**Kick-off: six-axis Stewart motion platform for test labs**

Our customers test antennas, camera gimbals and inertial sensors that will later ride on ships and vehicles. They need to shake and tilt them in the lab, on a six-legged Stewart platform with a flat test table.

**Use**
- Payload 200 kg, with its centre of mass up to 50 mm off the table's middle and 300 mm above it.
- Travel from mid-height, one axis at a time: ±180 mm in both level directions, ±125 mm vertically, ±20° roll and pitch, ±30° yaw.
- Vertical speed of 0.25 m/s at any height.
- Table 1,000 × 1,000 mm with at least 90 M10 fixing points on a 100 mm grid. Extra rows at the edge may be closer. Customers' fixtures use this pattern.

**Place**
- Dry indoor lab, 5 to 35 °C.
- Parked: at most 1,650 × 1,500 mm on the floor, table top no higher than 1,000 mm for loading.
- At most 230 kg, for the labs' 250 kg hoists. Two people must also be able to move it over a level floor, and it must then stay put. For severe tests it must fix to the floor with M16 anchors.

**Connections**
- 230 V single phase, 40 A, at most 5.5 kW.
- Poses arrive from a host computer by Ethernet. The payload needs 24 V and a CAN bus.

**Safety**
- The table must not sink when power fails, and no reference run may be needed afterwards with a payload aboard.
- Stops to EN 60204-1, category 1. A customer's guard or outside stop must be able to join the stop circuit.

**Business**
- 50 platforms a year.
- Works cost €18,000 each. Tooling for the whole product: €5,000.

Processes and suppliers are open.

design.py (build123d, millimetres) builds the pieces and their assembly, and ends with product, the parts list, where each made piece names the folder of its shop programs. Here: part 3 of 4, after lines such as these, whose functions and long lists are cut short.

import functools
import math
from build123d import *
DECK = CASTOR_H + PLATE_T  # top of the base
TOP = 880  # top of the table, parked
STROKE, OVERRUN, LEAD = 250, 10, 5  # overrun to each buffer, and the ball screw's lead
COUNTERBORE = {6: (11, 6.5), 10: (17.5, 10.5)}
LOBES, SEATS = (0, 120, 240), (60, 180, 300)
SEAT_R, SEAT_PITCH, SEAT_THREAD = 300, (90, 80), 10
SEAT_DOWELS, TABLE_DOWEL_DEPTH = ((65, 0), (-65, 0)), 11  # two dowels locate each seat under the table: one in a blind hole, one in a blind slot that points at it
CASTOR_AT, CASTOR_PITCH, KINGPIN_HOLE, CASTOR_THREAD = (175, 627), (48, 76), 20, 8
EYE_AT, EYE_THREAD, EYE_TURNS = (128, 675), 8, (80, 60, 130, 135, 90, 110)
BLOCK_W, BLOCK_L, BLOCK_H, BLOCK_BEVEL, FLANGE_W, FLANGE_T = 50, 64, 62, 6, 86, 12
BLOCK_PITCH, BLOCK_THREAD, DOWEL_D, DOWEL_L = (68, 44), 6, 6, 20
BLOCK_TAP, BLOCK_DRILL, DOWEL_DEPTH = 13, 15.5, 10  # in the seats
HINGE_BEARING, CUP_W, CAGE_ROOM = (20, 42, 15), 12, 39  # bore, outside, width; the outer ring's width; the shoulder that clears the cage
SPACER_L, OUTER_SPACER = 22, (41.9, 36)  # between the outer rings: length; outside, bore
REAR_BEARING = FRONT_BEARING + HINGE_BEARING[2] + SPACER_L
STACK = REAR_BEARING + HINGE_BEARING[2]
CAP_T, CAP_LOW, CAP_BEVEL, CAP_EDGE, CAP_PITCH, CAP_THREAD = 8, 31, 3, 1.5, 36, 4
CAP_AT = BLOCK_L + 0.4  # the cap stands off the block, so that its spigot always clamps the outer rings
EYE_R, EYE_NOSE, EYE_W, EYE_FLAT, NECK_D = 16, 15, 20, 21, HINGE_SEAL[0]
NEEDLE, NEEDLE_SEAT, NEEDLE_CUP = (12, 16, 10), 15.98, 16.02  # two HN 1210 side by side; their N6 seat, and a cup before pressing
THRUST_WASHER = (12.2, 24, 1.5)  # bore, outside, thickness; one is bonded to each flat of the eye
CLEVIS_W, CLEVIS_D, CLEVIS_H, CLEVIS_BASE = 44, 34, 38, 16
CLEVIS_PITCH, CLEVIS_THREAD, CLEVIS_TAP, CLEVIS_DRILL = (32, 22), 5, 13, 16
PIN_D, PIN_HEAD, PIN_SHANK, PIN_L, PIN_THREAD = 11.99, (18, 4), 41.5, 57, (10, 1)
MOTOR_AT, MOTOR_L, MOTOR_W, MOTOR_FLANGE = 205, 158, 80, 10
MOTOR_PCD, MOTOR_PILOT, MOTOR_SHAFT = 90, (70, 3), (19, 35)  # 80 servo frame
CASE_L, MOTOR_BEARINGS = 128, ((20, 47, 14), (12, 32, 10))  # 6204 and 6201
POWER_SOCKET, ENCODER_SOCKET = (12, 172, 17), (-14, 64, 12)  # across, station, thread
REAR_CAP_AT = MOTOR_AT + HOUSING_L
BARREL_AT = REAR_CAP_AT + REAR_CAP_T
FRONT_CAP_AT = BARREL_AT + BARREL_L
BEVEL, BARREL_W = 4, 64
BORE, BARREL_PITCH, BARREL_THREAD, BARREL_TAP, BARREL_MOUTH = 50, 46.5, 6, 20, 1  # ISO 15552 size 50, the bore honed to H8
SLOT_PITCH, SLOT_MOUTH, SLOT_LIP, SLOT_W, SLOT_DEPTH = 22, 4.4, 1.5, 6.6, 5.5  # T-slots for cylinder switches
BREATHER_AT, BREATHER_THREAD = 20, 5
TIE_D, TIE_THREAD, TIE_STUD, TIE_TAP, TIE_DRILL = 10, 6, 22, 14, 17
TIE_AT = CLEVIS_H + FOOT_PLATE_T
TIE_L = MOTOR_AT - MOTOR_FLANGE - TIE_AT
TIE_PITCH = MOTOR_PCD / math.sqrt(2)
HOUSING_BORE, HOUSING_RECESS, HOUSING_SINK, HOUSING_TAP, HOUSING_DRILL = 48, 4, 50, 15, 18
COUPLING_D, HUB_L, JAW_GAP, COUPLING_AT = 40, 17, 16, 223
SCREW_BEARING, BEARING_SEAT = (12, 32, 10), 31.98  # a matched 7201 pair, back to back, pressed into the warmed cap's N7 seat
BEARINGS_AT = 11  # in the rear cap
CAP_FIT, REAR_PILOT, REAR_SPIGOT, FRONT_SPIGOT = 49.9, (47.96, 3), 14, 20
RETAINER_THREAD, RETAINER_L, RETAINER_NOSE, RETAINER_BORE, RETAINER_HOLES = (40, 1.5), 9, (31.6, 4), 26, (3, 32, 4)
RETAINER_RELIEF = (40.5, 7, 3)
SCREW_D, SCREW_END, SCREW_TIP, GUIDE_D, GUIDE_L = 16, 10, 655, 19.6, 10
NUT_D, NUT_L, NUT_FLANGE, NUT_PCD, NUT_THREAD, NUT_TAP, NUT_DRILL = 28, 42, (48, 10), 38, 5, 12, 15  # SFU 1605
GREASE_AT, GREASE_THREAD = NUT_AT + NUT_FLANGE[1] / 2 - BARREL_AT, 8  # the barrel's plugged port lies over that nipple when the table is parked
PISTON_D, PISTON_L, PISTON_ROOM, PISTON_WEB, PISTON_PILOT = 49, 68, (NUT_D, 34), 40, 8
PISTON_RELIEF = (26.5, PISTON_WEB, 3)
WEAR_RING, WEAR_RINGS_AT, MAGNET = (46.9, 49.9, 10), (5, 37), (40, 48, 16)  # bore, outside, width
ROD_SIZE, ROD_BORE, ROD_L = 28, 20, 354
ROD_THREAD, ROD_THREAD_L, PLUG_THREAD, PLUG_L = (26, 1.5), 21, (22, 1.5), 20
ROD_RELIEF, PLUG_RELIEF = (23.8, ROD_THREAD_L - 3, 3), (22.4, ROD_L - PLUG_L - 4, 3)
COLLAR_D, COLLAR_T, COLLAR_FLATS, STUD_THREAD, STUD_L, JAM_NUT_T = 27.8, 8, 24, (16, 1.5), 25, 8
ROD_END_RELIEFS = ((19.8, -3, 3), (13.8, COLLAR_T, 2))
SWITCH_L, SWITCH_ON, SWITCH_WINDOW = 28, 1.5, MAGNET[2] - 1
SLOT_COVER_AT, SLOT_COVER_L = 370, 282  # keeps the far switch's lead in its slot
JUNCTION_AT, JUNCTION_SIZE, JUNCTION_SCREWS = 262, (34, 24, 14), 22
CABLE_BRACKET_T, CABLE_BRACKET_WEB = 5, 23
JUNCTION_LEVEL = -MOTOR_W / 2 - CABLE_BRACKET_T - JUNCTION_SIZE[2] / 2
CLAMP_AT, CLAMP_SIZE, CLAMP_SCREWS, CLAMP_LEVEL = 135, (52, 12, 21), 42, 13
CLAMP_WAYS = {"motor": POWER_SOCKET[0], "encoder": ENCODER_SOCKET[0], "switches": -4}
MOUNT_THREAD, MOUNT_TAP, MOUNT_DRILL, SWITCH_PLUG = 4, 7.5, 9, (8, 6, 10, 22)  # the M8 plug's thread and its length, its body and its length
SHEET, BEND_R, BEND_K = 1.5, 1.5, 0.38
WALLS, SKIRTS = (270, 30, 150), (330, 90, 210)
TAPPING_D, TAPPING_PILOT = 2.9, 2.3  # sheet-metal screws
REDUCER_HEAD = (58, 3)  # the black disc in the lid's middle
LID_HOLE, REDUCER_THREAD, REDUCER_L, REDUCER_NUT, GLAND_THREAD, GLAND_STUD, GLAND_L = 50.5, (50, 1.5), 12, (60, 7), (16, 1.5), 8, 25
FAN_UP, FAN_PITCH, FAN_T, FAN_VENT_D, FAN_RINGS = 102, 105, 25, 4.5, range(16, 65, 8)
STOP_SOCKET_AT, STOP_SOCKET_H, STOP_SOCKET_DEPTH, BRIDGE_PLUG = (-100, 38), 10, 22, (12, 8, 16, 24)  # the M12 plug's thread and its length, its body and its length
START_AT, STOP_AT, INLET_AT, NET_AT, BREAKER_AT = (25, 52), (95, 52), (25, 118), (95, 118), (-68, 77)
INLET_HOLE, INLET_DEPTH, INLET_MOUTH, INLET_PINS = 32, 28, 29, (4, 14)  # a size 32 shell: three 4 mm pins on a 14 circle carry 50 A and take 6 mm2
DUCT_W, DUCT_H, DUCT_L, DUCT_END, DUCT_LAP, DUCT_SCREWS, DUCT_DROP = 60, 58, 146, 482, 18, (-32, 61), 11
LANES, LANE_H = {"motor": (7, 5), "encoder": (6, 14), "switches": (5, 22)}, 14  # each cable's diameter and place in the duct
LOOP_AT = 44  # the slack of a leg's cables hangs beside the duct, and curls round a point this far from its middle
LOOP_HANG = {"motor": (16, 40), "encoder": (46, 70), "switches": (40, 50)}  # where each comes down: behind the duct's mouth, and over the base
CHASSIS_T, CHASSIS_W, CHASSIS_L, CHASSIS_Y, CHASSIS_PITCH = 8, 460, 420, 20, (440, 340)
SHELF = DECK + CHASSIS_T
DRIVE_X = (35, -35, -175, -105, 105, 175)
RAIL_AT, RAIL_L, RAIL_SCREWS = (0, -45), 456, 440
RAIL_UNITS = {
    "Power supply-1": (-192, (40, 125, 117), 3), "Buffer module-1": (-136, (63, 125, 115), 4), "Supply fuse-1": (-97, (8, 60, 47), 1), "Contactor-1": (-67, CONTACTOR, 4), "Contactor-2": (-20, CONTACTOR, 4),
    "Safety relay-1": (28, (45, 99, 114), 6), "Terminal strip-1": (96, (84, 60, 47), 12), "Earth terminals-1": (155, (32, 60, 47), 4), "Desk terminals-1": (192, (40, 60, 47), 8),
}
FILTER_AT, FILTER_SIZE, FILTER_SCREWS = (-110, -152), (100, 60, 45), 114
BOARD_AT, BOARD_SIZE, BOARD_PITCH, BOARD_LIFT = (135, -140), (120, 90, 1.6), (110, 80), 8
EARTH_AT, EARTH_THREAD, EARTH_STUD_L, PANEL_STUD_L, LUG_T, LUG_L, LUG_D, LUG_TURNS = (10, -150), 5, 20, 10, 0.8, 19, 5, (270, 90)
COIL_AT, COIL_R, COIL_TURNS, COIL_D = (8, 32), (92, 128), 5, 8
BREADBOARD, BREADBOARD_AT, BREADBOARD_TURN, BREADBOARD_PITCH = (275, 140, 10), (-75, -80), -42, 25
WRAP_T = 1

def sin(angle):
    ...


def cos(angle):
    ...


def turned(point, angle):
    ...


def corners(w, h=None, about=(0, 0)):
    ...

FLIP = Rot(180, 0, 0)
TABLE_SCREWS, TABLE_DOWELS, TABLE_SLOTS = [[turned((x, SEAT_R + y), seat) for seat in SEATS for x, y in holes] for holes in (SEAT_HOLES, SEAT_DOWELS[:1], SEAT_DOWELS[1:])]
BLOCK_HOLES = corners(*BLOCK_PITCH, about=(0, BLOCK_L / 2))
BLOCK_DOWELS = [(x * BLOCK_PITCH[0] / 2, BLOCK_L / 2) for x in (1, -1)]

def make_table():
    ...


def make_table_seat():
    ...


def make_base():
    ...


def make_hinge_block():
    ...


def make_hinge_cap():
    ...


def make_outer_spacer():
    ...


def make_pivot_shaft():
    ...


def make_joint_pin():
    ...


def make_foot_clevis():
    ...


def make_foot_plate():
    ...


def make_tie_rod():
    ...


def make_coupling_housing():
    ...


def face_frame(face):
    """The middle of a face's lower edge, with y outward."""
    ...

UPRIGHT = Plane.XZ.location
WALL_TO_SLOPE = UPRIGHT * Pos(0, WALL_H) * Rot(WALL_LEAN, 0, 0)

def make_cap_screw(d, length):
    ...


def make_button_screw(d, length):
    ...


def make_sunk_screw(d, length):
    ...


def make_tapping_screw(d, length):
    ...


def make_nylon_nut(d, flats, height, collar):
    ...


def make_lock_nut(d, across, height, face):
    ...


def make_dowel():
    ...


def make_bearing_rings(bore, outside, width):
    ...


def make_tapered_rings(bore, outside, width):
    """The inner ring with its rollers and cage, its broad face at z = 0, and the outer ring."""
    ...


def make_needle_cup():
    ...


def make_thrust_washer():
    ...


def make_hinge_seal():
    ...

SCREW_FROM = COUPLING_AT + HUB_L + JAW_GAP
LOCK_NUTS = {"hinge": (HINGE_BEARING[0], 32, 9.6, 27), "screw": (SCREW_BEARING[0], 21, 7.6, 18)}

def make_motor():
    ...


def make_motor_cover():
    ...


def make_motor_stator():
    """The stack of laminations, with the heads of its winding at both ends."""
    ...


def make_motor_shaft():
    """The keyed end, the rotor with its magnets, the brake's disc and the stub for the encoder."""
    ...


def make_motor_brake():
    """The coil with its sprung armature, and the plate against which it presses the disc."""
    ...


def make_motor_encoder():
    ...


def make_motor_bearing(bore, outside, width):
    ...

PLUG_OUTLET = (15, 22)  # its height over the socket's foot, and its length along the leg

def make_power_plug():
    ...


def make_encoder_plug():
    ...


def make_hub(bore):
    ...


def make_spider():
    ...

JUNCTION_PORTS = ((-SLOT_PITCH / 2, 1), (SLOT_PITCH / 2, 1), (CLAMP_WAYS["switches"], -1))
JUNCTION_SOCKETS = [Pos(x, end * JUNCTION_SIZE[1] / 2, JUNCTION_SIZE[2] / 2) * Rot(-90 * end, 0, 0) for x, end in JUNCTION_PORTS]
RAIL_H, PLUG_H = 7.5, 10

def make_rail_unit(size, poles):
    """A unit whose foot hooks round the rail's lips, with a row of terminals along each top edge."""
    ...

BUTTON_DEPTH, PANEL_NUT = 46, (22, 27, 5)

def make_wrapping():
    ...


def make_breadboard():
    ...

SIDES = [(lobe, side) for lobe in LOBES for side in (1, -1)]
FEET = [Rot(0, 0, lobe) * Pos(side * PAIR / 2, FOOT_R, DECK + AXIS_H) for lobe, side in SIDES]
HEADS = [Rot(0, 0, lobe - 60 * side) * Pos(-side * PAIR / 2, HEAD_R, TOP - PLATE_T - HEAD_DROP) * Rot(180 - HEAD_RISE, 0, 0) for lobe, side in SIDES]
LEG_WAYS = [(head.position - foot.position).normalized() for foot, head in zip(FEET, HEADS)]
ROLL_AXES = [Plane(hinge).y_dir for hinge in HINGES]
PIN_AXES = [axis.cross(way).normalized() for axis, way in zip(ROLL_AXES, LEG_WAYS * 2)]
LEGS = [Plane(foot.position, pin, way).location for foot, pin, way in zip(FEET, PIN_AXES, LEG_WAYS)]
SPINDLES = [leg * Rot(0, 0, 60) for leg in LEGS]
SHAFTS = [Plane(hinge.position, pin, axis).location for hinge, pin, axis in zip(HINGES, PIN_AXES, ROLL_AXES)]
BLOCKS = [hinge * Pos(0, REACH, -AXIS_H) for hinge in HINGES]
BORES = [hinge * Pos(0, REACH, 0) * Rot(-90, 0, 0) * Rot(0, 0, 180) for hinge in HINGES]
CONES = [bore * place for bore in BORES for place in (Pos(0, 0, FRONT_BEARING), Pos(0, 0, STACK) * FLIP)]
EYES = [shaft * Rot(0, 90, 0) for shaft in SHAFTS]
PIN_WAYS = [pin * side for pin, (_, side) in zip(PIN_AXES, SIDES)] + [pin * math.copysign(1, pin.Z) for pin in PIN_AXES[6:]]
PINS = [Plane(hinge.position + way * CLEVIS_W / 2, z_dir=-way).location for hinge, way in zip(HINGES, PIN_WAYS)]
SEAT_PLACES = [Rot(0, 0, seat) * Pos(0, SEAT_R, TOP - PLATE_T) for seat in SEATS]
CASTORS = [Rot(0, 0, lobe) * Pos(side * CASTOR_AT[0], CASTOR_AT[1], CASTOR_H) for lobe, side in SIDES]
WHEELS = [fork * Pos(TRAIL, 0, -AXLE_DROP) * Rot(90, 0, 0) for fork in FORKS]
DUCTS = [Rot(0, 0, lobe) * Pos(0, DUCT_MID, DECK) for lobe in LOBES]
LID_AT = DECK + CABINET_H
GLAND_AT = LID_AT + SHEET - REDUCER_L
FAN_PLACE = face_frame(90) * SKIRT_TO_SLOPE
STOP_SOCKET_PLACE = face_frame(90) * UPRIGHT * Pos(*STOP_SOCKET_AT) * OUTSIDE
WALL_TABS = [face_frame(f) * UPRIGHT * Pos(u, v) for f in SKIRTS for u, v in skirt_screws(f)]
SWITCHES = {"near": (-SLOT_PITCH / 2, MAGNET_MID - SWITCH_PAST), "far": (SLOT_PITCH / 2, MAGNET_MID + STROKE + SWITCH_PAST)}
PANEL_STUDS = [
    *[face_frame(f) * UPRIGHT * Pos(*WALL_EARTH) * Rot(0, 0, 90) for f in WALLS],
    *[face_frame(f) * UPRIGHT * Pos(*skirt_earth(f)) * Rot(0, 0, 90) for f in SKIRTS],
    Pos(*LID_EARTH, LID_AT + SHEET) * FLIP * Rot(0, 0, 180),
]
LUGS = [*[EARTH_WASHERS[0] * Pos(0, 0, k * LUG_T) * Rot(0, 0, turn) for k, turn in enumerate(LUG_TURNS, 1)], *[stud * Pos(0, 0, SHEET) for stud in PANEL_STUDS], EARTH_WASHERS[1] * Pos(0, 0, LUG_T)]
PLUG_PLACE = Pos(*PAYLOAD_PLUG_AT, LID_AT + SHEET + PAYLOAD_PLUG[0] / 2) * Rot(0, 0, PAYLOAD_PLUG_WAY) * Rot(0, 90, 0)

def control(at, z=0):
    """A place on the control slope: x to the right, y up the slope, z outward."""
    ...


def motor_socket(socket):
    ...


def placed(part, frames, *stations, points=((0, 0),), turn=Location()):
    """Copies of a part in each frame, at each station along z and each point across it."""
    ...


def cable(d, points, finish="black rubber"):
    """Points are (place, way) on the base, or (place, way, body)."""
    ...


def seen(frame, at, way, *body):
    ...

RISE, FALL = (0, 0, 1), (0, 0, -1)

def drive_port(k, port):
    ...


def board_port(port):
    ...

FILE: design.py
def rail_port(unit, edge, across=0):
    x, size, _ = RAIL_UNITS[unit]
    return Vector(x + across, RAIL_AT[1] + edge * (size[1] / 2 - 8), SHELF + RAIL_H + size[2])


def arch(start, end, top):
    """Up from one terminal, over at a height, and down into another."""
    start, end = Vector(start), Vector(end)
    across = Vector(end.X - start.X, end.Y - start.Y, 0)
    bend = min(across.length / 2, 40)
    rises = [(Vector(p.X, p.Y, top - bend), way) if top - bend > p.Z + 10 else None for p, way in ((start, RISE), (end, FALL))]
    overs = [(Vector(p.X, p.Y, top) + across.normalized() * way * bend, across) for p, way in ((start, 1), (end, -1))]
    return [p for p in [(start, RISE), rises[0], *overs[: 1 + (across.length > 90)], rises[1], (end, FALL)] if p]


def switch_lead(k, switch):
    """From a switch down its slot, and out to its plug on the junction."""
    x, station = SWITCHES[switch]
    sink, plug = SLOT_DEPTH - 2 - BARREL_W / 2, JUNCTION_AT + JUNCTION_SIZE[1] / 2 + SWITCH_PLUG[3]
    points = [(x, sink, station - SWITCH_L / 2), (x, sink, SLOT_COVER_AT - 8), (x, JUNCTION_LEVEL, plug)]
    return cable(3, [seen(LEGS[k], at, FALL, f"cylinder {k + 1}") for at in points])

def leg_cable(k, port):
    """From a leg's plug through its clamp, in a slack loop to the duct, through it and over to the leg's drive."""
    (lobe, side), leg, body = SIDES[k], LEGS[k], f"cylinder {k + 1}"
    (d, lane), x, way = LANES[port], CLAMP_WAYS[port], 1 if port == "encoder" else -1
    back, along, y, bend = (0, -1, 0), (0, 0, way), -MOTOR_W / 2 - CABLE_BRACKET_T - CLAMP_LEVEL, 3.6 * d
    if port == "switches":
        plug = [(x, JUNCTION_LEVEL, JUNCTION_AT - JUNCTION_SIZE[1] / 2 - SWITCH_PLUG[3]), (x, y, MOTOR_AT - 15)]
    else:
        plug = [(x, y, (POWER_SOCKET if port == "motor" else ENCODER_SOCKET)[1] + way * PLUG_OUTLET[1])]
    free = CLAMP_AT + way * CLAMP_SIZE[1] / 2
    start = [*[(at, along) for at in (*plug, (x, y, free))], ((x, y - bend, free + way * bend), back)]
    low, outer, curl = DECK + LANE_H, side * (2 * LOOP_AT - lane), DUCT_END + 12
    loop = [
        ((outer, DUCT_END - LOOP_HANG[port][0], DECK + LOOP_HANG[port][1]), FALL),
        ((outer, curl, low), (0, 1, 0)),
        ((side * LOOP_AT, curl + LOOP_AT - lane, low), (-side, 0, 0)),
        ((side * lane, DUCT_END + 2, low), back),
        ((side * lane, DUCT_END - DUCT_L, low), back),
    ]
    end = drive_port(k, port)
    if lobe:
        hand = math.copysign(1, end.X)
        x = hand * (CHASSIS_W / 2 + 38) - 0.8 * side * lane
        inside = [((x, -110, low + 6), (0, 1, 0.1)), ((x, 30, low + 50), (0, 1, 0.7)), ((x - hand * 24, end.Y - 45, end.Z - 5), (-0.3 * hand, 0.3, 1))]
    else:
        inside = [((side * (lane + 45), 268, low + 45), (0.6 * side, -0.6, 1)), ((side * (lane + 72), 246, end.Z - 10), (0, -0.1, 1))]
    last = Vector(inside[-1][0])
    over = Vector(end.X - last.X, end.Y - last.Y, 0)
    inside += [(end - over * 0.45 + Vector(0, 0, 36), over), (end, FALL)]
    return cable(d, [*[seen(leg, at, way, body) for at, way in start], *[seen(Rot(0, 0, lobe), at, way) for at, way in loop], *inside])


def from_panel(at, depth, end, top, offset=(0, 0)):
    """From the back of a control, inward and down into a terminal."""
    start, way = seen(control(at), (*offset, -depth), FALL)
    over = Vector(end.X - start.X, end.Y - start.Y, 0)
    bend = min(over.length / 3, 30)
    return [(start, way), (Vector(end.X, end.Y, top) - over.normalized() * bend, over), (end, FALL)]


def payload_cable():
    """From its terminals in a loop that lets the lid be laid aside, through the gland, and coiled on the lid."""
    top, low, end = LID_AT + SHEET, LID_AT + SHEET + COIL_D / 2, rail_port("Desk terminals-1", -1)
    points = [
        (end, RISE), (end + (0, 0, 90), RISE), ((110, -125, 312), (-1, -0.6, 0.2)), ((-20, -160, 318), (-1, 0, 0)), ((-120, -150, 318), (-1, 0.4, 0)), ((-160, -90, 318), (0.2, 1, 0)),
        ((-100, -60, 310), (1, 0, -0.1)), ((-18, -24, GLAND_AT - GLAND_L - 30), (0.6, 0.8, 0)), ((0, 0, GLAND_AT - GLAND_L), RISE), ((0, 0, top + 3), RISE), ((-34, 12, top + 37), (-1, 0.4, 0)),
    ]
    for k in range(6 * COIL_TURNS + 1):
        angle, turns = 120 - 60 * k, k / 6
        radius = COIL_R[0] + (COIL_R[1] - COIL_R[0]) * turns / COIL_TURNS
        x, y = turned((radius, 0), angle)
        points.append(((COIL_AT[0] + x, COIL_AT[1] + y, low + (COIL_D + 1) * (1 + sin(150 * turns)) / 2), (*turned((0, -1), angle), 0)))
    points += [((120, 110, low + 14), (1, -0.6, 0)), ((208, -20, low), (0.2, -1, 0)), ((150, -135, low), (-1, -0.5, 0)), ((62, -125, low + 2), (-1, 0.6, 0)), ((0, -86, low + 16), (-1, 0.1, 0))]
    return cable(COIL_D, [*points, seen(PLUG_PLACE, (0, 0, 0), RISE)])


def earth_wires():
    """From the inlet to the chassis and on to the terminals; from those to each wall, each skirt, the lid and the base."""
    lug = lambda k: seen(LUGS[k], (LUG_L, 0, LUG_D / 2), (1, 0, 0))
    off = lambda k: [lug(k), seen(LUGS[k], (LUG_L + 19, 0, 22), RISE)]
    strip, over = rail_port("Terminal strip-1", -1, 35), SHELF + 85
    wires = [
        [seen(control(INLET_AT), (7, 7, -INLET_DEPTH), FALL), (lug(0)[0] + (0, -30, 32), FALL), (lug(0)[0], -lug(0)[1])],
        [lug(1), (lug(1)[0] + (4, 20, 25), (0.3, 0, 1)), (strip + (-26, -12, 26), (1, 0.4, 0)), (strip, FALL)],
    ]
    ways = (  # the terminal's edge and place, and the points on the way
        (-1, -4, [((75, -200, over), (0.3, 1, 0))]),
        (1, 12, [((238, 70, over - 30), (0, -1, 0)), ((214, 10, over - 14), (-1, -0.6, 0.2))]),
        (1, -12, [((-228, 80, over - 30), (0, -1, 0)), ((-185, 34, over - 35), (1, 0, 0)), ((20, 30, over - 20), (1, -0.2, 0.2))]),
        (1, 4, [((262, -70, over + 15), (0, 1, 0)), ((222, -34, over + 14), (-1, 0.2, -0.1))]),
        (1, -4, [((85, 278, SHELF + 28), (0, -1, -0.6)), ((45, 240, SHELF + 8), (-1, 0, 0)), ((0, 200, SHELF + 20), (0, -1, 0.3)), ((0, 75, SHELF + 50), (0, -1, 0.3)), ((40, 38, over + 2), (1, -0.3, 0.3))]),
        (-1, -12, [((-170, -215, over - 20), (1, 0, -0.2)), ((-70, -200, over - 22), (1, 0.3, 0.1)), ((20, -150, over + 5), (1, 0.7, 0))]),
        (-1, 12, [((120, -150, 300), (-0.6, -0.5, -0.6)), ((90, -185, 262), (0.3, -0.6, -0.6)), ((160, -205, 235), (1, 0.2, -0.2)), ((244, -130, 228), (0.2, 1, 0)), ((222, -44, 216), (-1, 0, -0.3))]),  # slack, to lay the lid aside
        (-1, 4, [((95, -195, over - 35), (1, 1, 0.5)), ((160, -135, over - 10), (0, 1, 0.2))]),
    )
    for k, (edge, across, points) in enumerate(ways, 2):
        end, start = rail_port("Earth terminals-1", edge, across), off(k)
        last = Vector((points or start)[-1][0])
        level = Vector(end.X - last.X, end.Y - last.Y, 0).normalized()
        wires.append([*start, *points, (end - level * 24 + Vector(0, 0, 26), level), (end, FALL)])
    return [cable(4.5, wire, "#9bb31c plastic") for wire in wires]


def cabinet_cables():
    row = sorted(range(6), key=lambda k: DRIVE_X[k])
    supply, buffer, fuse, first, second, relay, terminals, _, desk = [functools.partial(rail_port, unit) for unit in RAIL_UNITS]
    mains_filter = lambda x, y=0: Vector(FILTER_AT[0] + x, FILTER_AT[1] + y, SHELF + FILTER_SIZE[2])
    breaker = lambda x: seen(control(BREAKER_AT), (x, -43, -30), (0, -1, 0))
    inlet, feed, outlet = seen(control(INLET_AT), (0, 0, -INLET_DEPTH), FALL), breaker(20), breaker(-20)
    fan = seen(FAN_PLACE, (0, FAN_UP + 50, FAN_T), RISE)
    low, high, jack = SHELF + 14, drive_port(0, "mains").Z, board_port("net") + (0, -11, 0)
    chain = lambda port: [arch(drive_port(a, f"{port} out"), drive_port(b, f"{port} in"), high + 24) for a, b in zip(row, row[1:])]
    return [
        # Mains
        cable(9, [inlet, (inlet[0] + (0, 26, -52), (-0.1, 0, -1)), (feed[0] + (36, 8, -78), (-1, -0.5, 0)), (feed[0] + (0, -13, -34), RISE), (feed[0], -feed[1])]),
        cable(9, [outlet, (outlet[0] + (0, -13, -32), FALL), (outlet[0] + (-12, 26, -70), (-0.3, 1, 0)), (mains_filter(-28) + (8, -38, 40), (-0.2, 1, 0)), (mains_filter(-28), FALL)]),
        cable(9, arch(mains_filter(28), first(-1), 256)),
        cable(9, arch(first(1), second(-1), 258)),
        cable(9, arch(second(1), terminals(-1, -21), 260)),
        *[cable(7, arch(terminals(1, 14 * n - 35), drive_port(k, "mains"), high + 36)) for n, k in enumerate(row)],
        *[cable(6, lead, "#d9701a plastic") for lead in chain("link")],
        cable(6, arch(mains_filter(13, 20), fuse(-1), 196)),
        cable(6, arch(fuse(1), supply(1, -13), 268)),
        # 24 V: all of it is buffered, and only the brake rail is switched
        cable(5, arch(supply(-1, -13), buffer(-1, -24), 262)),
        *[cable(5, lead) for lead in (arch(buffer(1, -8), drive_port(row[0], "logic in"), high + 56), *chain("logic"))],
        cable(4, arch(buffer(-1, 24), first(-1, -17), 252)),
        cable(4, arch(first(1, -17), second(-1, -17), 258)),
        *[cable(5, lead) for lead in (arch(second(1, -17), drive_port(row[0], "brake in"), high + 44), *chain("brake"))],
        cable(4, arch(buffer(-1, 8), relay(-1, -19), 274)),
        cable(5, arch(buffer(-1, -8), board_port("supply"), 284)),
        # Stop circuit
        cable(5, from_panel(STOP_AT, BUTTON_DEPTH, desk(-1, 15), 215)),
        cable(5, [seen(STOP_SOCKET_PLACE, (0, 0, -STOP_SOCKET_DEPTH), FALL), ((-70, 235, low), (0, -1, 0)), ((-70, 60, low), (0, -1, 0)), ((-45, 35, low), (1, 0, 0)), ((150, 35, low + 4), (1, 0, 0.1)), (desk(1, 5) + (0, 40, 0), RISE), (desk(1, 5) + (0, 20, 20), (0, -1, 0)), (desk(1, 5), FALL)]),
        cable(5, arch(desk(1, -15), relay(1, 19), 268)),
        cable(4, from_panel(START_AT, BUTTON_DEPTH, first(-1, 17), 262, (-4, 0))),
        cable(4, arch(first(1, 17), second(-1, 17), 258)),
        cable(4, arch(second(1, 17), relay(1, 11), 252)),
        cable(4, arch(buffer(1, 24), relay(1, -19), 280)),
        cable(4, arch(board_port("stop"), relay(-1, 4), 270)),
        *[cable(4, lead, "#e0b414 plastic") for lead in (arch(relay(1, -4), drive_port(row[0], "STO in"), high + 62), *chain("STO"))],
        # Signals, lamp and fan
        *[cable(5, lead, "grey plastic") for lead in (arch(board_port("bus"), drive_port(row[-1], "bus out"), high + 30), *chain("bus"))],
        cable(5, arch(board_port("payload"), desk(-1, -15), 205), "grey plastic"),
        cable(6, [seen(control(NET_AT), (0, 0, -28), FALL), (jack + (-25, -62, 45), (0.4, 0.4, -1)), (jack, (0, 1, 0))], "grey plastic"),
        cable(3, from_panel(START_AT, BUTTON_DEPTH, board_port("ready"), 230, (4, 0))),
        cable(3, [(board_port("fan"), RISE), ((122, -30, 295), (-0.3, 0.5, 1)), ((0, 70, high + 58), (0, 1, 0)), ((0, 180, high + 30), (0, 1, -0.6)), (fan[0] + (0, -20, -4), (0, 1, 0)), (fan[0], (0, 1, 0.5))]),
        *earth_wires(),
        payload_cable(),
    ]


# ---------------------------------------------------------------- Bodies, joints and order
def each(name, n, count=1):
    """The copies of a piece that belong to the nth leg, hinge or unit."""
    return [f"{name}-{(n - 1) * count + k}" for k in range(1, count + 1)]


def of(n, *names, count=1):
    return [copy for name in names for copy in each(name, n, count)]


def all_of(name, count):
    return each(name, 1, count)


def head_seat(n):
    lobe, side = SIDES[n - 1]
    return SEATS.index((lobe - 60 * side) % 360) + 1


MOTOR_PARTS = ("Motor", "Motor stator", "Motor front bearing", "Motor rear bearing", "Motor brake", "Motor encoder", "Motor cover")


def bodies():
    shaft = lambda j: of(j, "Pivot shaft", "Hinge lock nut") + of(j, "Hinge bearing inner", "Needle bearing", "Thrust washer", count=2)
    block = lambda j: of(j, "Hinge block", "Hinge cap", "Outer spacer", "Hinge seal") + of(j, "Hinge bearing outer", "Dowel", count=2) + of(j, "Cap screw", "Block screw", count=4)
    out = {"base": ["Base-1"], "table": ["Table-1", "Wrapping-1", "Breadboard-1", *all_of("Table seat", 3), *all_of("Table screw", 18), *all_of("Seat dowel", 6), *[c for j in range(7, 13) for c in block(j)]]}
    for n in range(1, 7):
        out[f"foot {n}"], out[f"head {n}"] = shaft(n), shaft(n + 6)
        out[f"cylinder {n}"] = (
            of(n, "Foot clevis", "Joint pin", "Pin nut", "Foot plate", *MOTOR_PARTS, "Power plug", "Encoder plug", "Coupling housing", "Rear cap", "Bearing retainer", "Rear buffer", "Barrel", "Breather", "Front cap", "Front buffer", "Rod bush", "Wiper")
            + of(n, "Grease plug", "Slot cover", "Switch junction", "Cable bracket", "Cable clamp")
            + of(n, "Screw bearing outer", "O-ring", "Limit switch", "Junction screw", "Clamp screw", count=2)
            + each("Switch plug", n, 3)
            + of(n, "Clevis screw", "Tie rod", "Tie screw", "Housing screw", "Front screw", count=4)
        )
        out[f"spindle {n}"] = of(n, "Motor shaft", "Motor hub", "Spider", "Screw hub", "Ball screw", "Screw key", "Screw lock nut", "Tip guide", "Tip clip") + each("Screw bearing inner", n, 2)
        out[f"rod {n}"] = of(n, "Ball nut", "Grease nipple", "Piston", "Magnet", "Rod", "Rod end", "Jam nut", "Rod clevis") + of(n + 6, "Joint pin", "Pin nut") + each("Wear ring", n, 2) + each("Nut screw", n, 4)
        out[f"fork {n}"], out[f"wheel {n}"] = of(n, "Castor fork"), of(n, "Castor hub", "Castor tyre")
    return out


# What the six strokes, in any combination, ask of the passive joints; the legs' buffers end these swings, not stops of their own
SWING = {"foot roll": (-36, 23), "foot pitch": (-29, 20), "twist": (-68, 56), "head pitch": (-40, 38), "head roll": (-65, 63)}


def swing(kind, n):
    """The second leg of a pair rolls and twists the other way."""
    low, high = SWING[kind]
    return [low, high] if n % 2 or "pitch" in kind else [-high, -low]


def hinge(name, on, moves, at, axis):
    kind, n = name.rsplit(" ", 1)
    return {"name": name, "type": "hinge", "on": on, "moves": moves, "at": at, "axis": axis, **({"range": swing(kind, int(n))} if kind in SWING else {})}


def leg_joints(n):
    """The piston has no key: the two universal joints hold the rod against the screw's torque, and the leg's twist is the nut turning on its screw."""
    k = n - 1
    foot, head, way = FEET[k].position, HEADS[k].position, LEG_WAYS[k]
    return [
        hinge(f"foot roll {n}", "base", f"foot {n}", foot, ROLL_AXES[k]),
        hinge(f"foot pitch {n}", f"foot {n}", f"cylinder {n}", foot, PIN_AXES[k]),
        {"name": f"leg {n}", "type": "turn-slide", "on": f"cylinder {n}", "moves": f"rod {n}", "at": foot + way * FRONT_CAP_AT, "axis": way, "range": {"slide": [-OVERRUN, STROKE + OVERRUN], "turn": swing("twist", n)}},
        hinge(f"motor {n}", f"cylinder {n}", f"spindle {n}", foot + way * BARREL_AT, way),
        hinge(f"head pitch {n}", f"rod {n}", f"head {n}", head, PIN_AXES[k + 6]),
    ]


def castor_joints(n):
    return [hinge(f"swivel {n}", "base", f"fork {n}", CASTORS[n - 1].position - (0, 0, 12), RISE), hinge(f"wheel {n}", f"fork {n}", f"wheel {n}", WHEELS[n - 1].position, Plane(WHEELS[n - 1]).z_dir)]


def joins():
    # Rod, rod end and bearing retainer are held by their threads, which are also locked with adhesive
    out = [[ring, f"Pivot shaft-{j}", "press"] for j in range(1, 13) for ring in (*each("Needle bearing", j, 2), each("Hinge bearing inner", j, 2)[0])]
    out += [[washer, f"Pivot shaft-{j}", "glue"] for j in range(1, 13) for washer in each("Thrust washer", j, 2)] + [[*of(j, "Hinge seal", "Hinge block"), "press"] for j in range(1, 13)]
    out += [[dowel, f"Table seat-{s}", "press"] for s in (1, 2, 3) for dowel in each("Seat dowel", s, 2)]
    for n in range(1, 7):
        out += [[dowel, "Base-1", "press"] for dowel in each("Dowel", n, 2)] + [[dowel, f"Table seat-{head_seat(n)}", "press"] for dowel in each("Dowel", n + 6, 2)]
        out += [[*of(n, a, b), how] for a, b, how in (
            ("Rod bush", "Front cap", "press"), ("Wiper", "Front cap", "snap"), ("Front buffer", "Front cap", "glue"), ("Rear buffer", "Rear cap", "glue"),
            ("Magnet", "Piston", "glue"), ("Screw key", "Ball screw", "press"), ("Motor hub", "Motor shaft", "clamp"), ("Screw hub", "Ball screw", "clamp"),
            ("Grease nipple", "Ball nut", "press"), ("Slot cover", "Barrel", "press"),
        )]
        out += [[ring, f"Rear cap-{n}", "press"] for ring in each("Screw bearing outer", n, 2)] + [[switch, f"Barrel-{n}", "clamp"] for switch in each("Limit switch", n, 2)]
    for n, wall in enumerate(WALL_PANELS, 1):
        out += [[nut, wall, "press"] for nut in wall_nuts(n)]
    out += [[plate, "Control panel-1", "glue"] for plate in all_of("Legend plate", 4)]
    out += [[unit, "Rail-1", "clamp"] for unit in RAIL_UNITS]
    out += [[nut, sheet, "press"] for sheet, nuts in (("Breaker bracket-1", BRACKET_NUTS), ("Control panel-1", INLET_NUTS)) for nut in nuts]
    out += [[stud, sheet, "press"] for stud, sheet in zip(all_of("Panel stud", len(PANEL_STUDS)), (*WALL_PANELS, *SKIRT_PANELS, "Lid-1"))]
    out += [[entry, f"Duct-{n}", "glue"] for n in (1, 2, 3) for entry in each("Cable entry", n, 2)]
    out += [["Earth stud-1", "Chassis-1", "press"], ["Payload plug-1", "Lid-1", "rests"]]
    return out + [["Wrapping-1", "Table-1", "rests"], ["Breadboard-1", "Wrapping-1", "rests"]]  # these two are taken off or bolted down before a run


WALL_PANELS = ("Control panel-1", "Side panel-1", "Side panel-2")
SKIRT_PANELS = ("Right panel-1", "Fan panel-1", "Left panel-1")
BRACKET_NUTS, INLET_NUTS = all_of("Control nut", 4), each("Control nut", 3, 2)


def wall_nuts(n):
    return [*each("Tab nut", n, 2), *each("Ear nut", n, 2), *each("Ledge nut", n, 2), *each("Sole nut", n, 3)]


def put(copies, way=None, travel=60):
    return {"put": [copies] if isinstance(copies, str) else copies, **({"from": Vector(way), "travel": travel} if way is not None else {})}


def group(name, *steps):
    return {"group": name, "steps": list(steps)}


def hinge_steps(j):
    back, across = ROLL_AXES[j - 1], PIN_AXES[j - 1]
    bearing = lambda k: put([each("Hinge bearing inner", j, 2)[k], each("Hinge bearing outer", j, 2)[k]], back, 80)
    return [
        group(
            f"shaft {j}", put(of(j, "Pivot shaft")), *[put(cup, across, 25) for cup in each("Needle bearing", j, 2)],
            *[put(washer, across * side, 10) for washer, side in zip(each("Thrust washer", j, 2), (-1, 1))],
        ),
        group(
            f"hinge {j}", put(of(j, "Hinge block")), put(of(j, "Hinge seal"), back, 80), bearing(0), put(f"@shaft {j}", -back, 80), put(of(j, "Outer spacer"), back, 80),
            bearing(1), put(of(j, "Hinge lock nut"), back, 20), put(of(j, "Hinge cap"), back, 20), put(each("Cap screw", j, 4), back, 20),
        ),
    ]


def leg_steps(n):
    up, across, back = LEG_WAYS[n - 1], PIN_AXES[n - 1], -Plane(LEGS[n - 1]).y_dir
    four = lambda name, way, travel: put(each(name, n, 4), way, travel)
    bearing = lambda k: put([each("Screw bearing inner", n, 2)[k], each("Screw bearing outer", n, 2)[k]], -up, 45)
    pinned = lambda j, way: [put(f"@hinge {j}", way, 60), put(of(j, "Joint pin"), PIN_WAYS[j - 1], 55), put(of(j, "Pin nut"), -PIN_WAYS[j - 1], 15)]
    return [
        group(f"piston {n}", put(of(n, "Piston")), put(each("Wear ring", n, 2)[0], -up, 25), put(each("Wear ring", n, 2)[1], up, 30), put(of(n, "Magnet"), up, 10)),
        group(
            f"screw {n}", put(of(n, "Ball screw", "Ball nut")), put(of(n, "Grease nipple"), back, 10), put(f"@piston {n}", up, 330), four("Nut screw", -up, 25), put(of(n, "Tip guide"), up, 20),
            put(of(n, "Tip clip"), -across, 20), put(of(n, "Rod"), up, 290), put(of(n, "Rod end"), up, 25),
        ),
        group(f"rear cap {n}", put(of(n, "Rear cap")), bearing(1), bearing(0), put(of(n, "Rear buffer"), up, 10), put(each("O-ring", n, 2)[0], up, 15)),
        group(f"front cap {n}", put(of(n, "Front cap")), put(of(n, "Rod bush"), -up, 45), put(of(n, "Wiper"), up, 10), put(of(n, "Front buffer"), -up, 10), put(each("O-ring", n, 2)[1], -up, 40)),
        group(f"motor {n}", put(of(n, *MOTOR_PARTS, "Motor shaft")), put(of(n, "Motor hub"), up, 25), put(of(n, "Spider"), up, 20)),
        group(f"foot {n}", put(of(n, "Foot clevis")), put(of(n, "Foot plate"), up, 10), four("Clevis screw", up, 20)),
        *hinge_steps(n),
        *hinge_steps(n + 6),
        group(
            f"leg {n}", put(f"@rear cap {n}"), put(f"@screw {n}", up, 80), put(of(n, "Screw lock nut"), -up, 40), put(of(n, "Bearing retainer"), -up, 40),
            put(of(n, "Screw key"), Plane(SPINDLES[n - 1]).x_dir, 5), put(of(n, "Screw hub"), -up, 25), put(of(n, "Barrel"), up, 490), put(of(n, "Coupling housing"), -up, 45), four("Housing screw", -up, 115),
            put(f"@front cap {n}", up, 125), four("Front screw", up, 35), put(of(n, "Breather", "Grease plug"), back, 10), put(of(n, "Jam nut"), up, 30),
            put(of(n, "Rod clevis"), up, 25), put(f"@motor {n}", -up, 60), four("Tie rod", -up, 30), put(f"@foot {n}", -up, 20), four("Tie screw", -up, 20),
            put(each("Limit switch", n, 2), back, 10), put(of(n, "Slot cover"), back, 10), put(of(n, "Cable bracket"), back, 10), put(of(n, "Switch junction"), back, 10), put(each("Junction screw", n, 2), back, 30),
            *[put(plug, up * end, 10) for plug, (_, end) in zip(each("Switch plug", n, 3), JUNCTION_PORTS)], put(of(n, "Power plug", "Encoder plug"), back, 15),
            put(of(n, "Cable clamp"), back, 10), put(each("Clamp screw", n, 2), back, 30), *pinned(n, -up), *pinned(n + 6, up),
        ),
    ]


def earthed(k):
    """The stud of the kth sheet, with its lug and nut on a spot masked from the paint. Studs and clinch nuts are the first things on a sheet: it is coated after them."""
    inward = Plane(PANEL_STUDS[k - 1]).z_dir
    return [put(f"Panel stud-{k}", -inward, 12), *[put(copy, inward, 12) for copy in (f"Earth lug-{k + 2}", f"Earth nut-{k + 1}")]]


def cabinet_steps():
    """The base lies on trestles until its castors are on. The legs' cables are laid with the ducts, and plugged in when the legs stand."""
    outward = lambda frame: -Plane(frame).z_dir
    face, fan = Plane(control((0, 0))).z_dir, outward(FAN_PLACE)
    steps = [group(
        "chassis", put("Chassis-1"), put("Earth stud-1", FALL, 25), *[put(copy, RISE, 20) for copy in ("Earth washer-1", *all_of("Earth lug", 2), "Earth nut-1")],
        put([*all_of("Servo drive", 6), "Mains filter-1"], RISE), put(all_of("Drive screw", 12), RISE, 20),
        put("@rail", RISE), put(all_of("Rail screw", 4), RISE, 20), put(all_of("Standoff", 4), RISE, 10), put("Motion board-1", RISE, 20), put(all_of("Board screw", 4), RISE, 10),
    )]
    steps.insert(0, group("rail", put("Rail-1"), *[put(unit, (1, 0, 0), RAIL_L) for unit in RAIL_UNITS]))  # slid on here; each also clips on and off from above
    for n, (f, wall) in enumerate(zip(WALLS, WALL_PANELS), 1):
        name = outward(face_frame(f) * UPRIGHT)
        screws = [f"Name screw-{k}" for k in (range(1, 7), range(7, 11), range(11, 15))[n - 1]]
        own = [
            put(wall), *[put(nut, Plane(place).z_dir, 8) for nut, place in zip(each("Tab nut", n, 2), tab_nuts(f))], put(each("Ear nut", n, 2), -outward(face_frame(f) * WALL_TO_SLOPE), 8),
            put(each("Ledge nut", n, 2), FALL, 8), put(each("Sole nut", n, 3), RISE, 8), *[put(INLET_NUTS, -face, 8)] * (n == 1), *earthed(n),
            put("Front nameplate-1" if n == 1 else f"Side nameplate-{n - 1}", name, 10), put(screws, name, 10),
        ]
        if n == 1:
            steps.append(group("bracket", put("Breaker bracket-1"), put(BRACKET_NUTS, -face, 8)))
            own += [
                put(["Mains inlet-1", "Inlet cap-1"], face, 35), put(["Start button-1", "Stop button-1", "Net socket-1", *all_of("Legend plate", 4)], face, 55), put(all_of("Panel nut", 3), -face, 55),
                put("Breaker-1", -face, 20), put("@bracket", -face, 55), put(all_of("Control screw", 6), face, 25),
            ]
        steps.append(group(f"wall {n}", *own))
    for n, (f, panel) in enumerate(zip(SKIRTS, SKIRT_PANELS), 1):
        blower = [put("Fan-1", -fan, 10), put(all_of("Fan screw", 4), fan, 40), put(all_of("Fan nut", 4), -fan, 12)]
        socket = [put("Stop socket-1", (0, 1, 0), 30), put("Panel nut-4", (0, -1, 0), 30), put("Bridging plug-1", (0, 1, 0), 15)]
        steps.append(group(f"skirt {n}", put(panel), *earthed(n + 3), *(blower + socket) * (f == 90)))
    steps.append(group("lid", put("Lid-1"), *earthed(7), put("Gland reducer-1", RISE, 15), put("Reducer nut-1", FALL, 15), put("Cable grip-1", FALL, 12)))
    steps += [put("Base-1"), put([f"Dowel-{k}" for k in range(1, 13)], RISE, 15), put("@chassis", RISE), put(all_of("Chassis screw", 4), RISE, 20)]
    steps += [put(all_of("Duct", 3), RISE), put("Earth washer-2", RISE, 10), put("Earth lug-10", RISE, 10), put(all_of("Deck screw", 7), RISE, 15)]
    steps += [put(all_of("Cable entry", 6), RISE), put(all_of("Duct cover", 3), RISE, 25)]
    steps += [*[put(f"@wall {n}", RISE, 300) for n in (1, 2, 3)], put(all_of("Sole screw", 9), FALL, 25)]
    for n, f in enumerate(SKIRTS, 1):
        steps += [put(f"@skirt {n}", (cos(f), sin(f), 1), 80), put(each("Skirt screw", n, 2), (cos(f), sin(f), 0), 12)]
    steps += [put(each("Ear screw", n, 2), outward(face_frame(f) * WALL_TO_SLOPE), 12) for n, f in enumerate(WALLS, 1)]
    steps += [put(each("Duct screw", 2 * n + k + 1, 2), Plane(duct).x_dir * side, 10) for n, duct in enumerate(DUCTS) for k, side in enumerate((1, -1))]
    return [*steps, put("@lid", RISE, 20), put(all_of("Lid screw", 6), RISE, 15), put("Payload plug-1", RISE, 20)]


def tab_nuts(face):
    """Behind the skirt screws of a wall's two neighbours."""
    return [WALL_TABS[2 * SKIRTS.index((face + turn) % 360) + (turn < 0)] * Pos(0, 0, 2 * SHEET) for turn in (60, -60)]


def order():
    steps = [*[step for n in range(1, 7) for step in leg_steps(n)], *cabinet_steps()]
    for n in range(1, 7):
        steps += [put(of(n, "Castor plate", "Castor fork", "Castor hub", "Castor tyre"), FALL, 20), put(each("Castor screw", n, 4), FALL, 100)]
    steps += [put(all_of("Eye bolt", 6), RISE, 20)]
    for n in range(1, 7):  # each leg leans in the assembly stand until the table is screwed down, and again whenever a pin is drawn
        steps += [put(f"@leg {n}", RISE, 25), put(each("Block screw", n, 4), RISE, 25)]
    for s in (1, 2, 3):
        legs = [n for n in range(1, 7) if head_seat(n) == s]
        down = Plane(HEADS[legs[0] - 1]).z_dir
        steps += [
            group(f"seat {s}", put(f"Table seat-{s}"), put([c for n in legs for c in each("Dowel", n + 6, 2)], down, 15), put(each("Seat dowel", s, 2), RISE, 15)),
            put(f"@seat {s}", -down, 30), put([c for n in legs for c in each("Block screw", n + 6, 4)], down, 75),
        ]
    return [*steps, put("Table-1", RISE), put(all_of("Table screw", 18), RISE, 35), put("Wrapping-1", RISE, 10), put("Breadboard-1", RISE, 10)]


def thread(d, pitch, start, end, male=False, at=(0, 0)):
    return {"male": male, "d": d, "pitch": pitch, "from": [*at, start], "to": [*at, end]}


def made(name, material, finish, **more):
    return {name: {"folder": name.lower().replace(" ", "_"), "material": material, "finish": finish, **more}}


def bought(name, what, finish=None, grams=None, **more):
    return {name: {"bought": what, **({"finish": finish} if finish else {}), **({"grams": grams} if grams else {}), **more}}

def pieces():
    alu, steel, sheet, white, black = "aluminium 6061-T6", "structural steel S355", "steel DC01", "white paint", "#1c1c1e anodised"
    motor = "AC servo motor 80 frame 750 W 230 V, 2.39 N m at 3000 rpm, with 24 V brake and multi-turn absolute encoder, 17 bits a turn and 16 bits of turns, counted without power or battery"
    screw, coupling = "ball screw SFU1605 C5, 16 x 5, ends machined", "backlash-free jaw coupling 40 x 50 with clamp hubs, bores 19 and 10"
    castor, hinge_bearing = "swivel castor 63 mm with total-lock brake and long pedal, 150 kg", "tapered roller bearing 32004 X, 20 x 42 x 15"
    screw_bearing = "angular contact ball bearing 7201 B 2RS, 12 x 32 x 10, of a matched back-to-back pair with light preload"
    junction_sockets = [{"male": False, "d": SWITCH_PLUG[0], "pitch": 1, "from": at.position, "to": (at * Pos(0, 0, -SWITCH_PLUG[1] - 1)).position} for at in JUNCTION_SOCKETS]
    sockets = [{"male": True, "d": d, "pitch": 1, "from": [x, -3 - MOTOR_W / 2, z - MOTOR_AT], "to": [x, -12 - MOTOR_W / 2, z - MOTOR_AT]} for x, z, d in (POWER_SOCKET, ENCODER_SOCKET)]
    neck, inlet = [thread(22, 1, 0, -16, True)], "circular mains inlet size 32, 250 V 50 A, three poles for 6 mm2, with two-hole flange and sprung flap"
    rows = [
        made("Table", alu, "#b5283c anodised"), made("Base", alu, "#0a6fae anodised"), made("Table seat", alu, black),
        made("Hinge block", alu, "polished aluminium"), made("Hinge cap", alu, "polished aluminium"),
        made("Outer spacer", "free-cutting steel 11SMnPb30", "blackened steel"),
        made("Pivot shaft", "alloy steel 42CrMo4", "blackened steel"), made("Joint pin", "steel C45", "steel"),
        made("Foot clevis", steel, "blackened steel"), made("Rod clevis", steel, "blackened steel", threads=[thread(*STUD_THREAD, 0, CLEVIS_BASE)]), made("Foot plate", steel, "blackened steel"),
        made("Cable bracket", steel, "blackened steel"),
        made("Tie rod", "stainless steel 303", "stainless steel", threads=[thread(TIE_THREAD, 1, TIE_L, TIE_L + TIE_STUD, True)]),
        made("Coupling housing", alu, black, threads=[thread(TIE_THREAD, 1, 0, HOUSING_TAP, at=p) for p in corners(TIE_PITCH)]),
        made("Rear cap", alu, black, threads=[thread(*RETAINER_THREAD, -REAR_PILOT[1], RETAINER_RELIEF[1])]),
        made("Bearing retainer", "free-cutting steel 11SMnPb30", "blackened steel", threads=[thread(*RETAINER_THREAD, 0, RETAINER_L, True)]),
        made("Barrel", "aluminium 6063-T6", "aluminium"), made("Front cap", alu, black), made("Rear buffer", "TPU", "#a23b22 plastic"), made("Front buffer", "TPU", "#a23b22 plastic"),
        made("Piston", alu, "aluminium", threads=[thread(*ROD_THREAD, sum(PISTON_RELIEF[1:]), PISTON_L - PISTON_PILOT)]),
        made("Rod", "steel C45", "chrome", threads=[thread(*ROD_THREAD, 0, ROD_RELIEF[1], True), thread(*PLUG_THREAD, sum(PLUG_RELIEF[1:]), ROD_L)]),
        made("Rod end", "steel C45", "zinc steel", threads=[thread(*PLUG_THREAD, -PLUG_L, ROD_END_RELIEFS[0][1], True), thread(*STUD_THREAD, sum(ROD_END_RELIEFS[1][1:]), COLLAR_T + STUD_L, True)]),
        made("Tip guide", "acetal (POM)", "white plastic"),
        *[made(name, sheet, white) for name in ("Control panel", "Side panel", "Right panel", "Left panel", "Fan panel", "Lid", "Duct", "Duct cover")],
        made("Chassis", "aluminium 5052-H32", "aluminium"), made("Breaker bracket", "galvanised steel DX51D", "zinc steel"),
        made("Front nameplate", "aluminium 5052-H32", black), made("Side nameplate", "aluminium 5052-H32", "#4a4c50 anodised"), made("Legend plate", "aluminium 5052-H32", "#4a4c50 anodised"),
        made("Motion board", "FR4", "green plastic"),
        bought("Motor", motor, "black paint", 800, threads=sockets[:1]), bought("Motor cover", motor, "black plastic", 80, threads=sockets[1:]),
        bought("Motor stator", motor, "copper", 1050), bought("Motor shaft", motor, "steel", 740), bought("Motor brake", motor, "blackened steel", 550), bought("Motor encoder", motor, "green plastic", 40),
        bought("Motor front bearing", motor, "steel", 105), bought("Motor rear bearing", motor, "steel", 37),
        bought("Power plug", "keyed M17 angled motor and brake plug, 7 poles, 14 A", "black plastic", 25, threads=[thread(POWER_SOCKET[2], 1, 0, 9)]),
        bought("Encoder plug", "keyed M12 angled encoder plug, 8 poles", "black plastic", 15, threads=[thread(ENCODER_SOCKET[2], 1, 0, 9)]),
        bought("Motor hub", coupling, "aluminium", 50), bought("Screw hub", coupling, "aluminium", 60), bought("Spider", coupling, "red plastic", 12),
        bought("Ball screw", screw, "steel", 540, threads=[thread(SCREW_BEARING[0], 1, REAR_CAP_AT - SCREW_FROM, REAR_CAP_AT + BEARINGS_AT + 1 - SCREW_FROM, True)]), bought("Ball nut", screw, "steel", 190),
        bought("Hinge bearing inner", hinge_bearing, "steel", 64), bought("Hinge bearing outer", hinge_bearing, "steel", 34),
        bought("Screw bearing inner", screw_bearing, "steel", 14), bought("Screw bearing outer", screw_bearing, "steel", 23),
        bought("Needle bearing", "full-complement drawn cup needle roller bearing HN 1210, 12 x 16 x 10, greased", "steel", 5),
        bought("Thrust washer", "PTFE-lined thrust washer 12 x 24 x 1.5", "bronze", 4, material="phosphor bronze"), bought("Hinge seal", "shaft sealing ring G 25 x 32 x 4", "black rubber", 2, material="rubber NBR"),
        bought("Hinge lock nut", "self-locking bearing nut GUK M20x1", "zinc steel", 28, threads=[thread(HINGE_BEARING[0], 1, 0, LOCK_NUTS["hinge"][2])]),
        bought("Screw lock nut", "self-locking bearing nut GUK M12x1", "zinc steel", 10, threads=[thread(SCREW_BEARING[0], 1, 0, LOCK_NUTS["screw"][2])]),
        bought("Rod bush", "PTFE-lined bronze bush 28 x 32 x 30", "bronze", 44, material="phosphor bronze"), bought("Wiper", "snap-in rod wiper seal 28 x 36 x 5", "black rubber", 3, material="rubber NBR"),
        bought("Wear ring", "split PTFE guide ring 50 x 10 x 1.5", "#d8cfa0 plastic", 5, material="PTFE", flexible=True), bought("Magnet", f"axially magnetised ring magnet {MAGNET[1]} x {MAGNET[0]} x {MAGNET[2]}, bonded ferrite, Br 0.24 T", "dark grey plastic", 32),
        bought("O-ring", "ORING 46x2"), bought("Tip clip", "DIN6799 8"), bought("Screw key", "parallel key DIN 6885 A 3 x 3 x 12", "steel", 1),
        bought("Limit switch", "magnetic cylinder switch 24 V, normally closed, answers at 5 mT and lets go at 4 mT, drop-in for T-slot, with cam clamp", "black plastic", 4), bought("Slot cover", f"cover strip for T-slot, {SLOT_COVER_L} long", "light grey plastic", 2, material="rubber EPDM"),
        bought("Switch junction", "two-way sensor junction with three keyed M8 sockets", "black plastic", 18, threads=junction_sockets),
        bought("Switch plug", "keyed M8 sensor plug, four poles", "black plastic", 4, threads=[thread(SWITCH_PLUG[0], 1, 0, -SWITCH_PLUG[1], True)]),
        bought("Cable clamp", "split cable clamp with strain relief, cables 5, 6 and 7", "black plastic", 14),
        bought("Grease nipple", "flush drive-in grease nipple DIN 3405, 6 mm", "zinc steel", 1),
        bought("Grease plug", "flat-head screw plug M8 with seal", "aluminium", 2, threads=[thread(GREASE_THREAD, 1.25, 0, -6, True)]),
        bought("Breather", "sintered breather M5", "brass", 2, threads=[thread(BREATHER_THREAD, 0.8, 0, -4, True)]),
        bought("Jam nut", "ISO4035 M16x1.5"), bought("Pin nut", "ISO10511 M10x1"), bought("Dowel", "ISO2338 6x20"), bought("Seat dowel", "ISO2338 6x20"),
        *[bought(name, f"{kind} {'M' * (kind != 'TAPPING')}{d}x{length}", "blackened steel" if name in BLACK_SCREWS else "zinc steel") for name, (kind, d, length) in SCREWS.items()],
        bought("Fan nut", "ISO10511 M4"), bought("Control nut", "CLINCH M3"), bought("Tab nut", "CLINCH M4"), bought("Ear nut", "CLINCH M4"), bought("Ledge nut", "CLINCH M5"), bought("Sole nut", "CLINCH M5"),
        bought("Castor plate", castor, "zinc steel", 170), bought("Castor fork", castor, "zinc steel", 190), bought("Castor hub", castor, "light grey plastic", 60), bought("Castor tyre", castor, "#c0182c plastic", 35),
        bought("Eye bolt", "eye bolt DIN 580 M8", "blackened steel", 55, threads=[thread(EYE_THREAD, 1.25, 0, -13, True)]),
        bought("Servo drive", "servo drive 230 V 750 W, 5.5 A, 17 A peak, CANopen, with separate 24 V logic supply, 1360 uF DC link on terminals, soft start, stop ramp on mains or bus loss, quick stop on overtravel, two-channel safe torque off, braking resistor and 24 V brake output", "dark grey plastic", 1200),
        bought("Rail", f"DIN rail TH 35 x 7.5, {RAIL_L} long", "zinc steel", 130), bought("Power supply", "rail-mounted power supply 230 V to 24 V 240 W, with clip", "light grey plastic", 620),
        bought("Buffer module", "capacitor buffer module 24 V, 20 A for 0.35 s, with a contact that opens while it buffers, with clip", "light grey plastic", 1050),
        bought("Contactor", "contactor 40 A, coil 24 V, three poles and a mirror contact, with clip", "grey plastic", 500), bought("Supply fuse", "fuse terminal with fuse 5 x 20 T4A 250 V, with clip", "black plastic", 15),
        bought("Safety relay", "two-channel safety relay 24 V, monitored reset, instant and 0.5 s delayed contacts 6 A, with clip", "#e0b414 plastic", 300),
        bought("Desk terminals", "plug-in terminals 1.5 mm2, eight ways, with clip", "grey plastic", 60),
        bought("Terminal strip", "terminal strip L, N, PE, 6 mm2, 41 A, with six fuses 5 x 20 T10A 250 V, with clip", "grey plastic", 220), bought("Earth terminals", "earth terminals 6 mm2, eight ways, bonded by the rail, with clip", "#9bb31c plastic", 80),
        bought("Mains filter", "mains filter 250 V 40 A", "aluminium", 450), bought("Breaker", "circuit breaker 230 V D40, two poles, with 30 mA earth-leakage trip type F", "white plastic", 330),
        bought("Start button", "22 mm push button, one make contact 6 A, green, with 24 V lamp", "#0b8a5c plastic", 20, threads=neck), bought("Stop button", "22 mm latching emergency stop button, two break contacts 6 A", "#c0182c plastic", 35, threads=neck),
        bought("Mains inlet", inlet, "grey paint", 95), bought("Inlet cap", inlet, "grey paint", 20),
        bought("Stop socket", "22 mm panel socket with keyed M12 insert, four poles", "black plastic", 20, threads=[*neck, thread(BRIDGE_PLUG[0], 1, STOP_SOCKET_H, STOP_SOCKET_H - BRIDGE_PLUG[1] - 1)]),
        bought("Bridging plug", "keyed M12 bridging plug, four poles, 1 linked to 2 and 3 to 4", "black plastic", 10, threads=[thread(BRIDGE_PLUG[0], 1, 0, -BRIDGE_PLUG[1], True)]),
        bought("Net socket", "22 mm panel RJ45 socket with cap", "black plastic", 25, threads=[thread(22, 1, 0, -26, True)]), bought("Panel nut", "panel nut M22x1", "black plastic", 4, threads=[thread(22, 1, 0, 5)]),
        bought("Fan", "fan 120 x 25, 24 V 5 W", "black plastic", 180),
        bought("Standoff", "hexagon standoff M3 x 8, male and female", "brass", 2, threads=[thread(3, 0.5, 0, -6, True), thread(3, 0.5, BOARD_LIFT, BOARD_LIFT - 6)]),
        bought("Earth stud", f"STUD M5x{EARTH_STUD_L}", "zinc steel"), bought("Panel stud", f"STUD M5x{PANEL_STUD_L}", "zinc steel"), bought("Earth washer", "serrated lock washer DIN 6798 A 5.3", "zinc steel", material="spring steel"),
        bought("Earth lug", "crimp ring terminal M5 for 6 mm2", "brass", 1), bought("Earth nut", "serrated flange lock nut DIN 6923 M5", "zinc steel", 2, threads=[thread(EARTH_THREAD, 0.8, 0, 5)]),
        bought("Cable entry", "split grommet block with strain relief, six cables", "light grey plastic", 25, material="rubber EPDM"),
        bought("Gland reducer", "round-headed polyamide reducer M50x1.5 to M16x1.5", "black plastic", 30, threads=[thread(*REDUCER_THREAD, 0, -REDUCER_L, True), thread(*GLAND_THREAD, -REDUCER_L, REDUCER_HEAD[1] - 1)]),
        bought("Reducer nut", "polyamide lock nut M50x1.5", "black plastic", 10, threads=[thread(*REDUCER_THREAD, 0, REDUCER_NUT[1])]),
        bought("Cable grip", "cable gland M16x1.5 for cables 5 to 10, strain relief 120 N (EN 62444 type B)", "black plastic", 8, threads=[thread(*GLAND_THREAD, 0, -GLAND_STUD, True)]),
        bought("Payload plug", "keyed circular cable plug 28, four poles", "chrome", 90),
        bought("Wrapping", "foam wrapping sheet", "white plastic", 5, prop=True, material="foam"), bought("Breadboard", "optical breadboard", black, 1000, prop=True),
    ]
    return {name: entry for row in rows for name, entry in row.items()}


# Every screw in a leg, a hinge, a castor or the table goes in with thread locker
SCREWS = {
    "Table screw": ("ISO4762", SEAT_THREAD, 20), "Block screw": ("ISO4762", BLOCK_THREAD, 16), "Cap screw": ("ISO10642", CAP_THREAD, 16), "Clevis screw": ("ISO10642", CLEVIS_THREAD, 16),
    "Tie screw": ("ISO7380", TIE_THREAD, 16), "Housing screw": ("ISO4762", BARREL_THREAD, 60), "Front screw": ("ISO4762", BARREL_THREAD, 30), "Nut screw": ("ISO4762", NUT_THREAD, 20),
    "Castor screw": ("ISO4762", CASTOR_THREAD, 16), "Sole screw": ("ISO10642", 5, 20), "Deck screw": ("ISO7380", 5, 12), "Chassis screw": ("ISO7380", 5, 16), "Lid screw": ("ISO7380", 5, 10),
    "Drive screw": ("ISO7380", 4, 10), "Rail screw": ("ISO7380", 4, 8), "Skirt screw": ("ISO7380", 4, 8), "Ear screw": ("ISO7380", 4, 8), "Fan screw": ("ISO7380", 4, 35),
    "Duct screw": ("TAPPING", TAPPING_D, 6.5), "Name screw": ("TAPPING", TAPPING_D, 6.5), "Control screw": ("ISO7380", 3, 6), "Board screw": ("ISO7380", 3, 6),
    "Junction screw": ("ISO7380", MOUNT_THREAD, 25), "Clamp screw": ("ISO7380", MOUNT_THREAD, 25),
}
BLACK_SCREWS = ("Table screw", "Clevis screw", "Housing screw", "Front screw", "Nut screw", "Junction screw", "Clamp screw")


@functools.cache
def screw_named(name):
    kind, d, length = SCREWS[name]
    return {"ISO4762": make_cap_screw, "ISO7380": make_button_screw, "ISO10642": make_sunk_screw, "TAPPING": make_tapping_screw}[kind](d, length)


if __name__ == "__main__":
    here = [Location()]
    hinge_inner, hinge_outer = make_tapered_rings(*HINGE_BEARING)
    screw_inner, screw_outer = make_bearing_rings(*SCREW_BEARING)
    screw_bearings = (REAR_CAP_AT + BEARINGS_AT, REAR_CAP_AT + BEARINGS_AT + SCREW_BEARING[2])
    on_rail = lambda unit: Pos(RAIL_UNITS[unit][0], RAIL_AT[1], SHELF) * make_rail_unit(*RAIL_UNITS[unit][1:])
    assembly = Compound(children=[
        Pos(0, 0, DECK) * make_base(),  # Base-1
        Pos(0, 0, TOP) * make_table(),  # Table-1
        *placed(make_table_seat(), SEAT_PLACES),  # Table seat
        *placed(screw_named("Table screw"), here, TOP - COUNTERBORE[SEAT_THREAD][1], points=TABLE_SCREWS),  # Table screw
        *placed(make_dowel(), SEAT_PLACES, -DOWEL_DEPTH, points=SEAT_DOWELS),  # Seat dowel
        Pos(0, 0, TOP) * make_wrapping(),  # Wrapping-1
        Pos(*BREADBOARD_AT, TOP + WRAP_T) * Rot(0, 0, BREADBOARD_TURN) * make_breadboard(),  # Breadboard-1
        *placed(make_hinge_block(), BLOCKS),  # Hinge block
        *placed(screw_named("Block screw"), BLOCKS, FLANGE_T - COUNTERBORE[BLOCK_THREAD][1], points=BLOCK_HOLES),  # Block screw
        *placed(make_dowel(), BLOCKS, -DOWEL_DEPTH, points=BLOCK_DOWELS),  # Dowel
        *placed(hinge_outer, CONES),  # Hinge bearing outer
        *placed(hinge_inner, CONES),  # Hinge bearing inner
        *placed(make_outer_spacer(), BORES, REAR_BEARING - SPACER_L),  # Outer spacer
        *placed(make_hinge_seal(), BORES),  # Hinge seal
        *placed(make_lock_nut(*LOCK_NUTS["hinge"]), BORES, STACK),  # Hinge lock nut
        *placed(make_hinge_cap(), BORES, CAP_AT),  # Hinge cap
        *placed(screw_named("Cap screw"), BORES, CAP_AT + CAP_T, points=corners(CAP_PITCH)),  # Cap screw
        *placed(make_pivot_shaft(), SHAFTS),  # Pivot shaft
        *placed(make_needle_cup(), EYES, -NEEDLE[2], 0),  # Needle bearing
        *placed(make_thrust_washer(), EYES, -EYE_W / 2 - THRUST_WASHER[2], EYE_W / 2),  # Thrust washer
        *placed(make_joint_pin(), PINS),  # Joint pin
        *placed(make_nylon_nut(PIN_THREAD[0], 16, 8.4, 3), PINS, CLEVIS_W),  # Pin nut
        *placed(make_foot_clevis(), LEGS, CLEVIS_H, turn=FLIP),  # Foot clevis
        *placed(make_foot_plate(), LEGS, CLEVIS_H),  # Foot plate
        *placed(screw_named("Clevis screw"), LEGS, TIE_AT, points=corners(*CLEVIS_PITCH)),  # Clevis screw
        *placed(screw_named("Tie screw"), LEGS, CLEVIS_H, points=corners(TIE_PITCH), turn=FLIP),  # Tie screw
        *placed(make_tie_rod(), LEGS, TIE_AT, points=corners(TIE_PITCH)),  # Tie rod
        *placed(make_motor(), LEGS, MOTOR_AT),  # Motor
        *placed(make_motor_stator(), LEGS, MOTOR_AT),  # Motor stator
        *placed(make_motor_shaft(), LEGS, MOTOR_AT),  # Motor shaft
        *placed(make_motor_bearing(*MOTOR_BEARINGS[0]), LEGS, MOTOR_AT, turn=FLIP),  # Motor front bearing
        *placed(make_motor_bearing(*MOTOR_BEARINGS[1]), LEGS, MOTOR_AT - CASE_L),  # Motor rear bearing
        *placed(make_motor_brake(), LEGS, MOTOR_AT),  # Motor brake
        *placed(make_motor_encoder(), LEGS, MOTOR_AT),  # Motor encoder
        *placed(make_motor_cover(), LEGS, MOTOR_AT),  # Motor cover
        *placed(make_power_plug(), [leg * motor_socket(POWER_SOCKET) for leg in LEGS], turn=Rot(0, 0, 180)),  # Power plug
        *placed(make_encoder_plug(), [leg * motor_socket(ENCODER_SOCKET) for leg in LEGS]),  # Encoder plug
        *placed(make_hub(MOTOR_SHAFT[0]), LEGS, COUPLING_AT),  # Motor hub
        *placed(make_spider(), LEGS, COUPLING_AT + HUB_L),  # Spider
        *placed(make_hub(SCREW_END), SPINDLES, SCREW_FROM + HUB_L, turn=FLIP),  # Screw hub
        *placed(make_coupling_housing(), LEGS, MOTOR_AT),  # Coupling housing
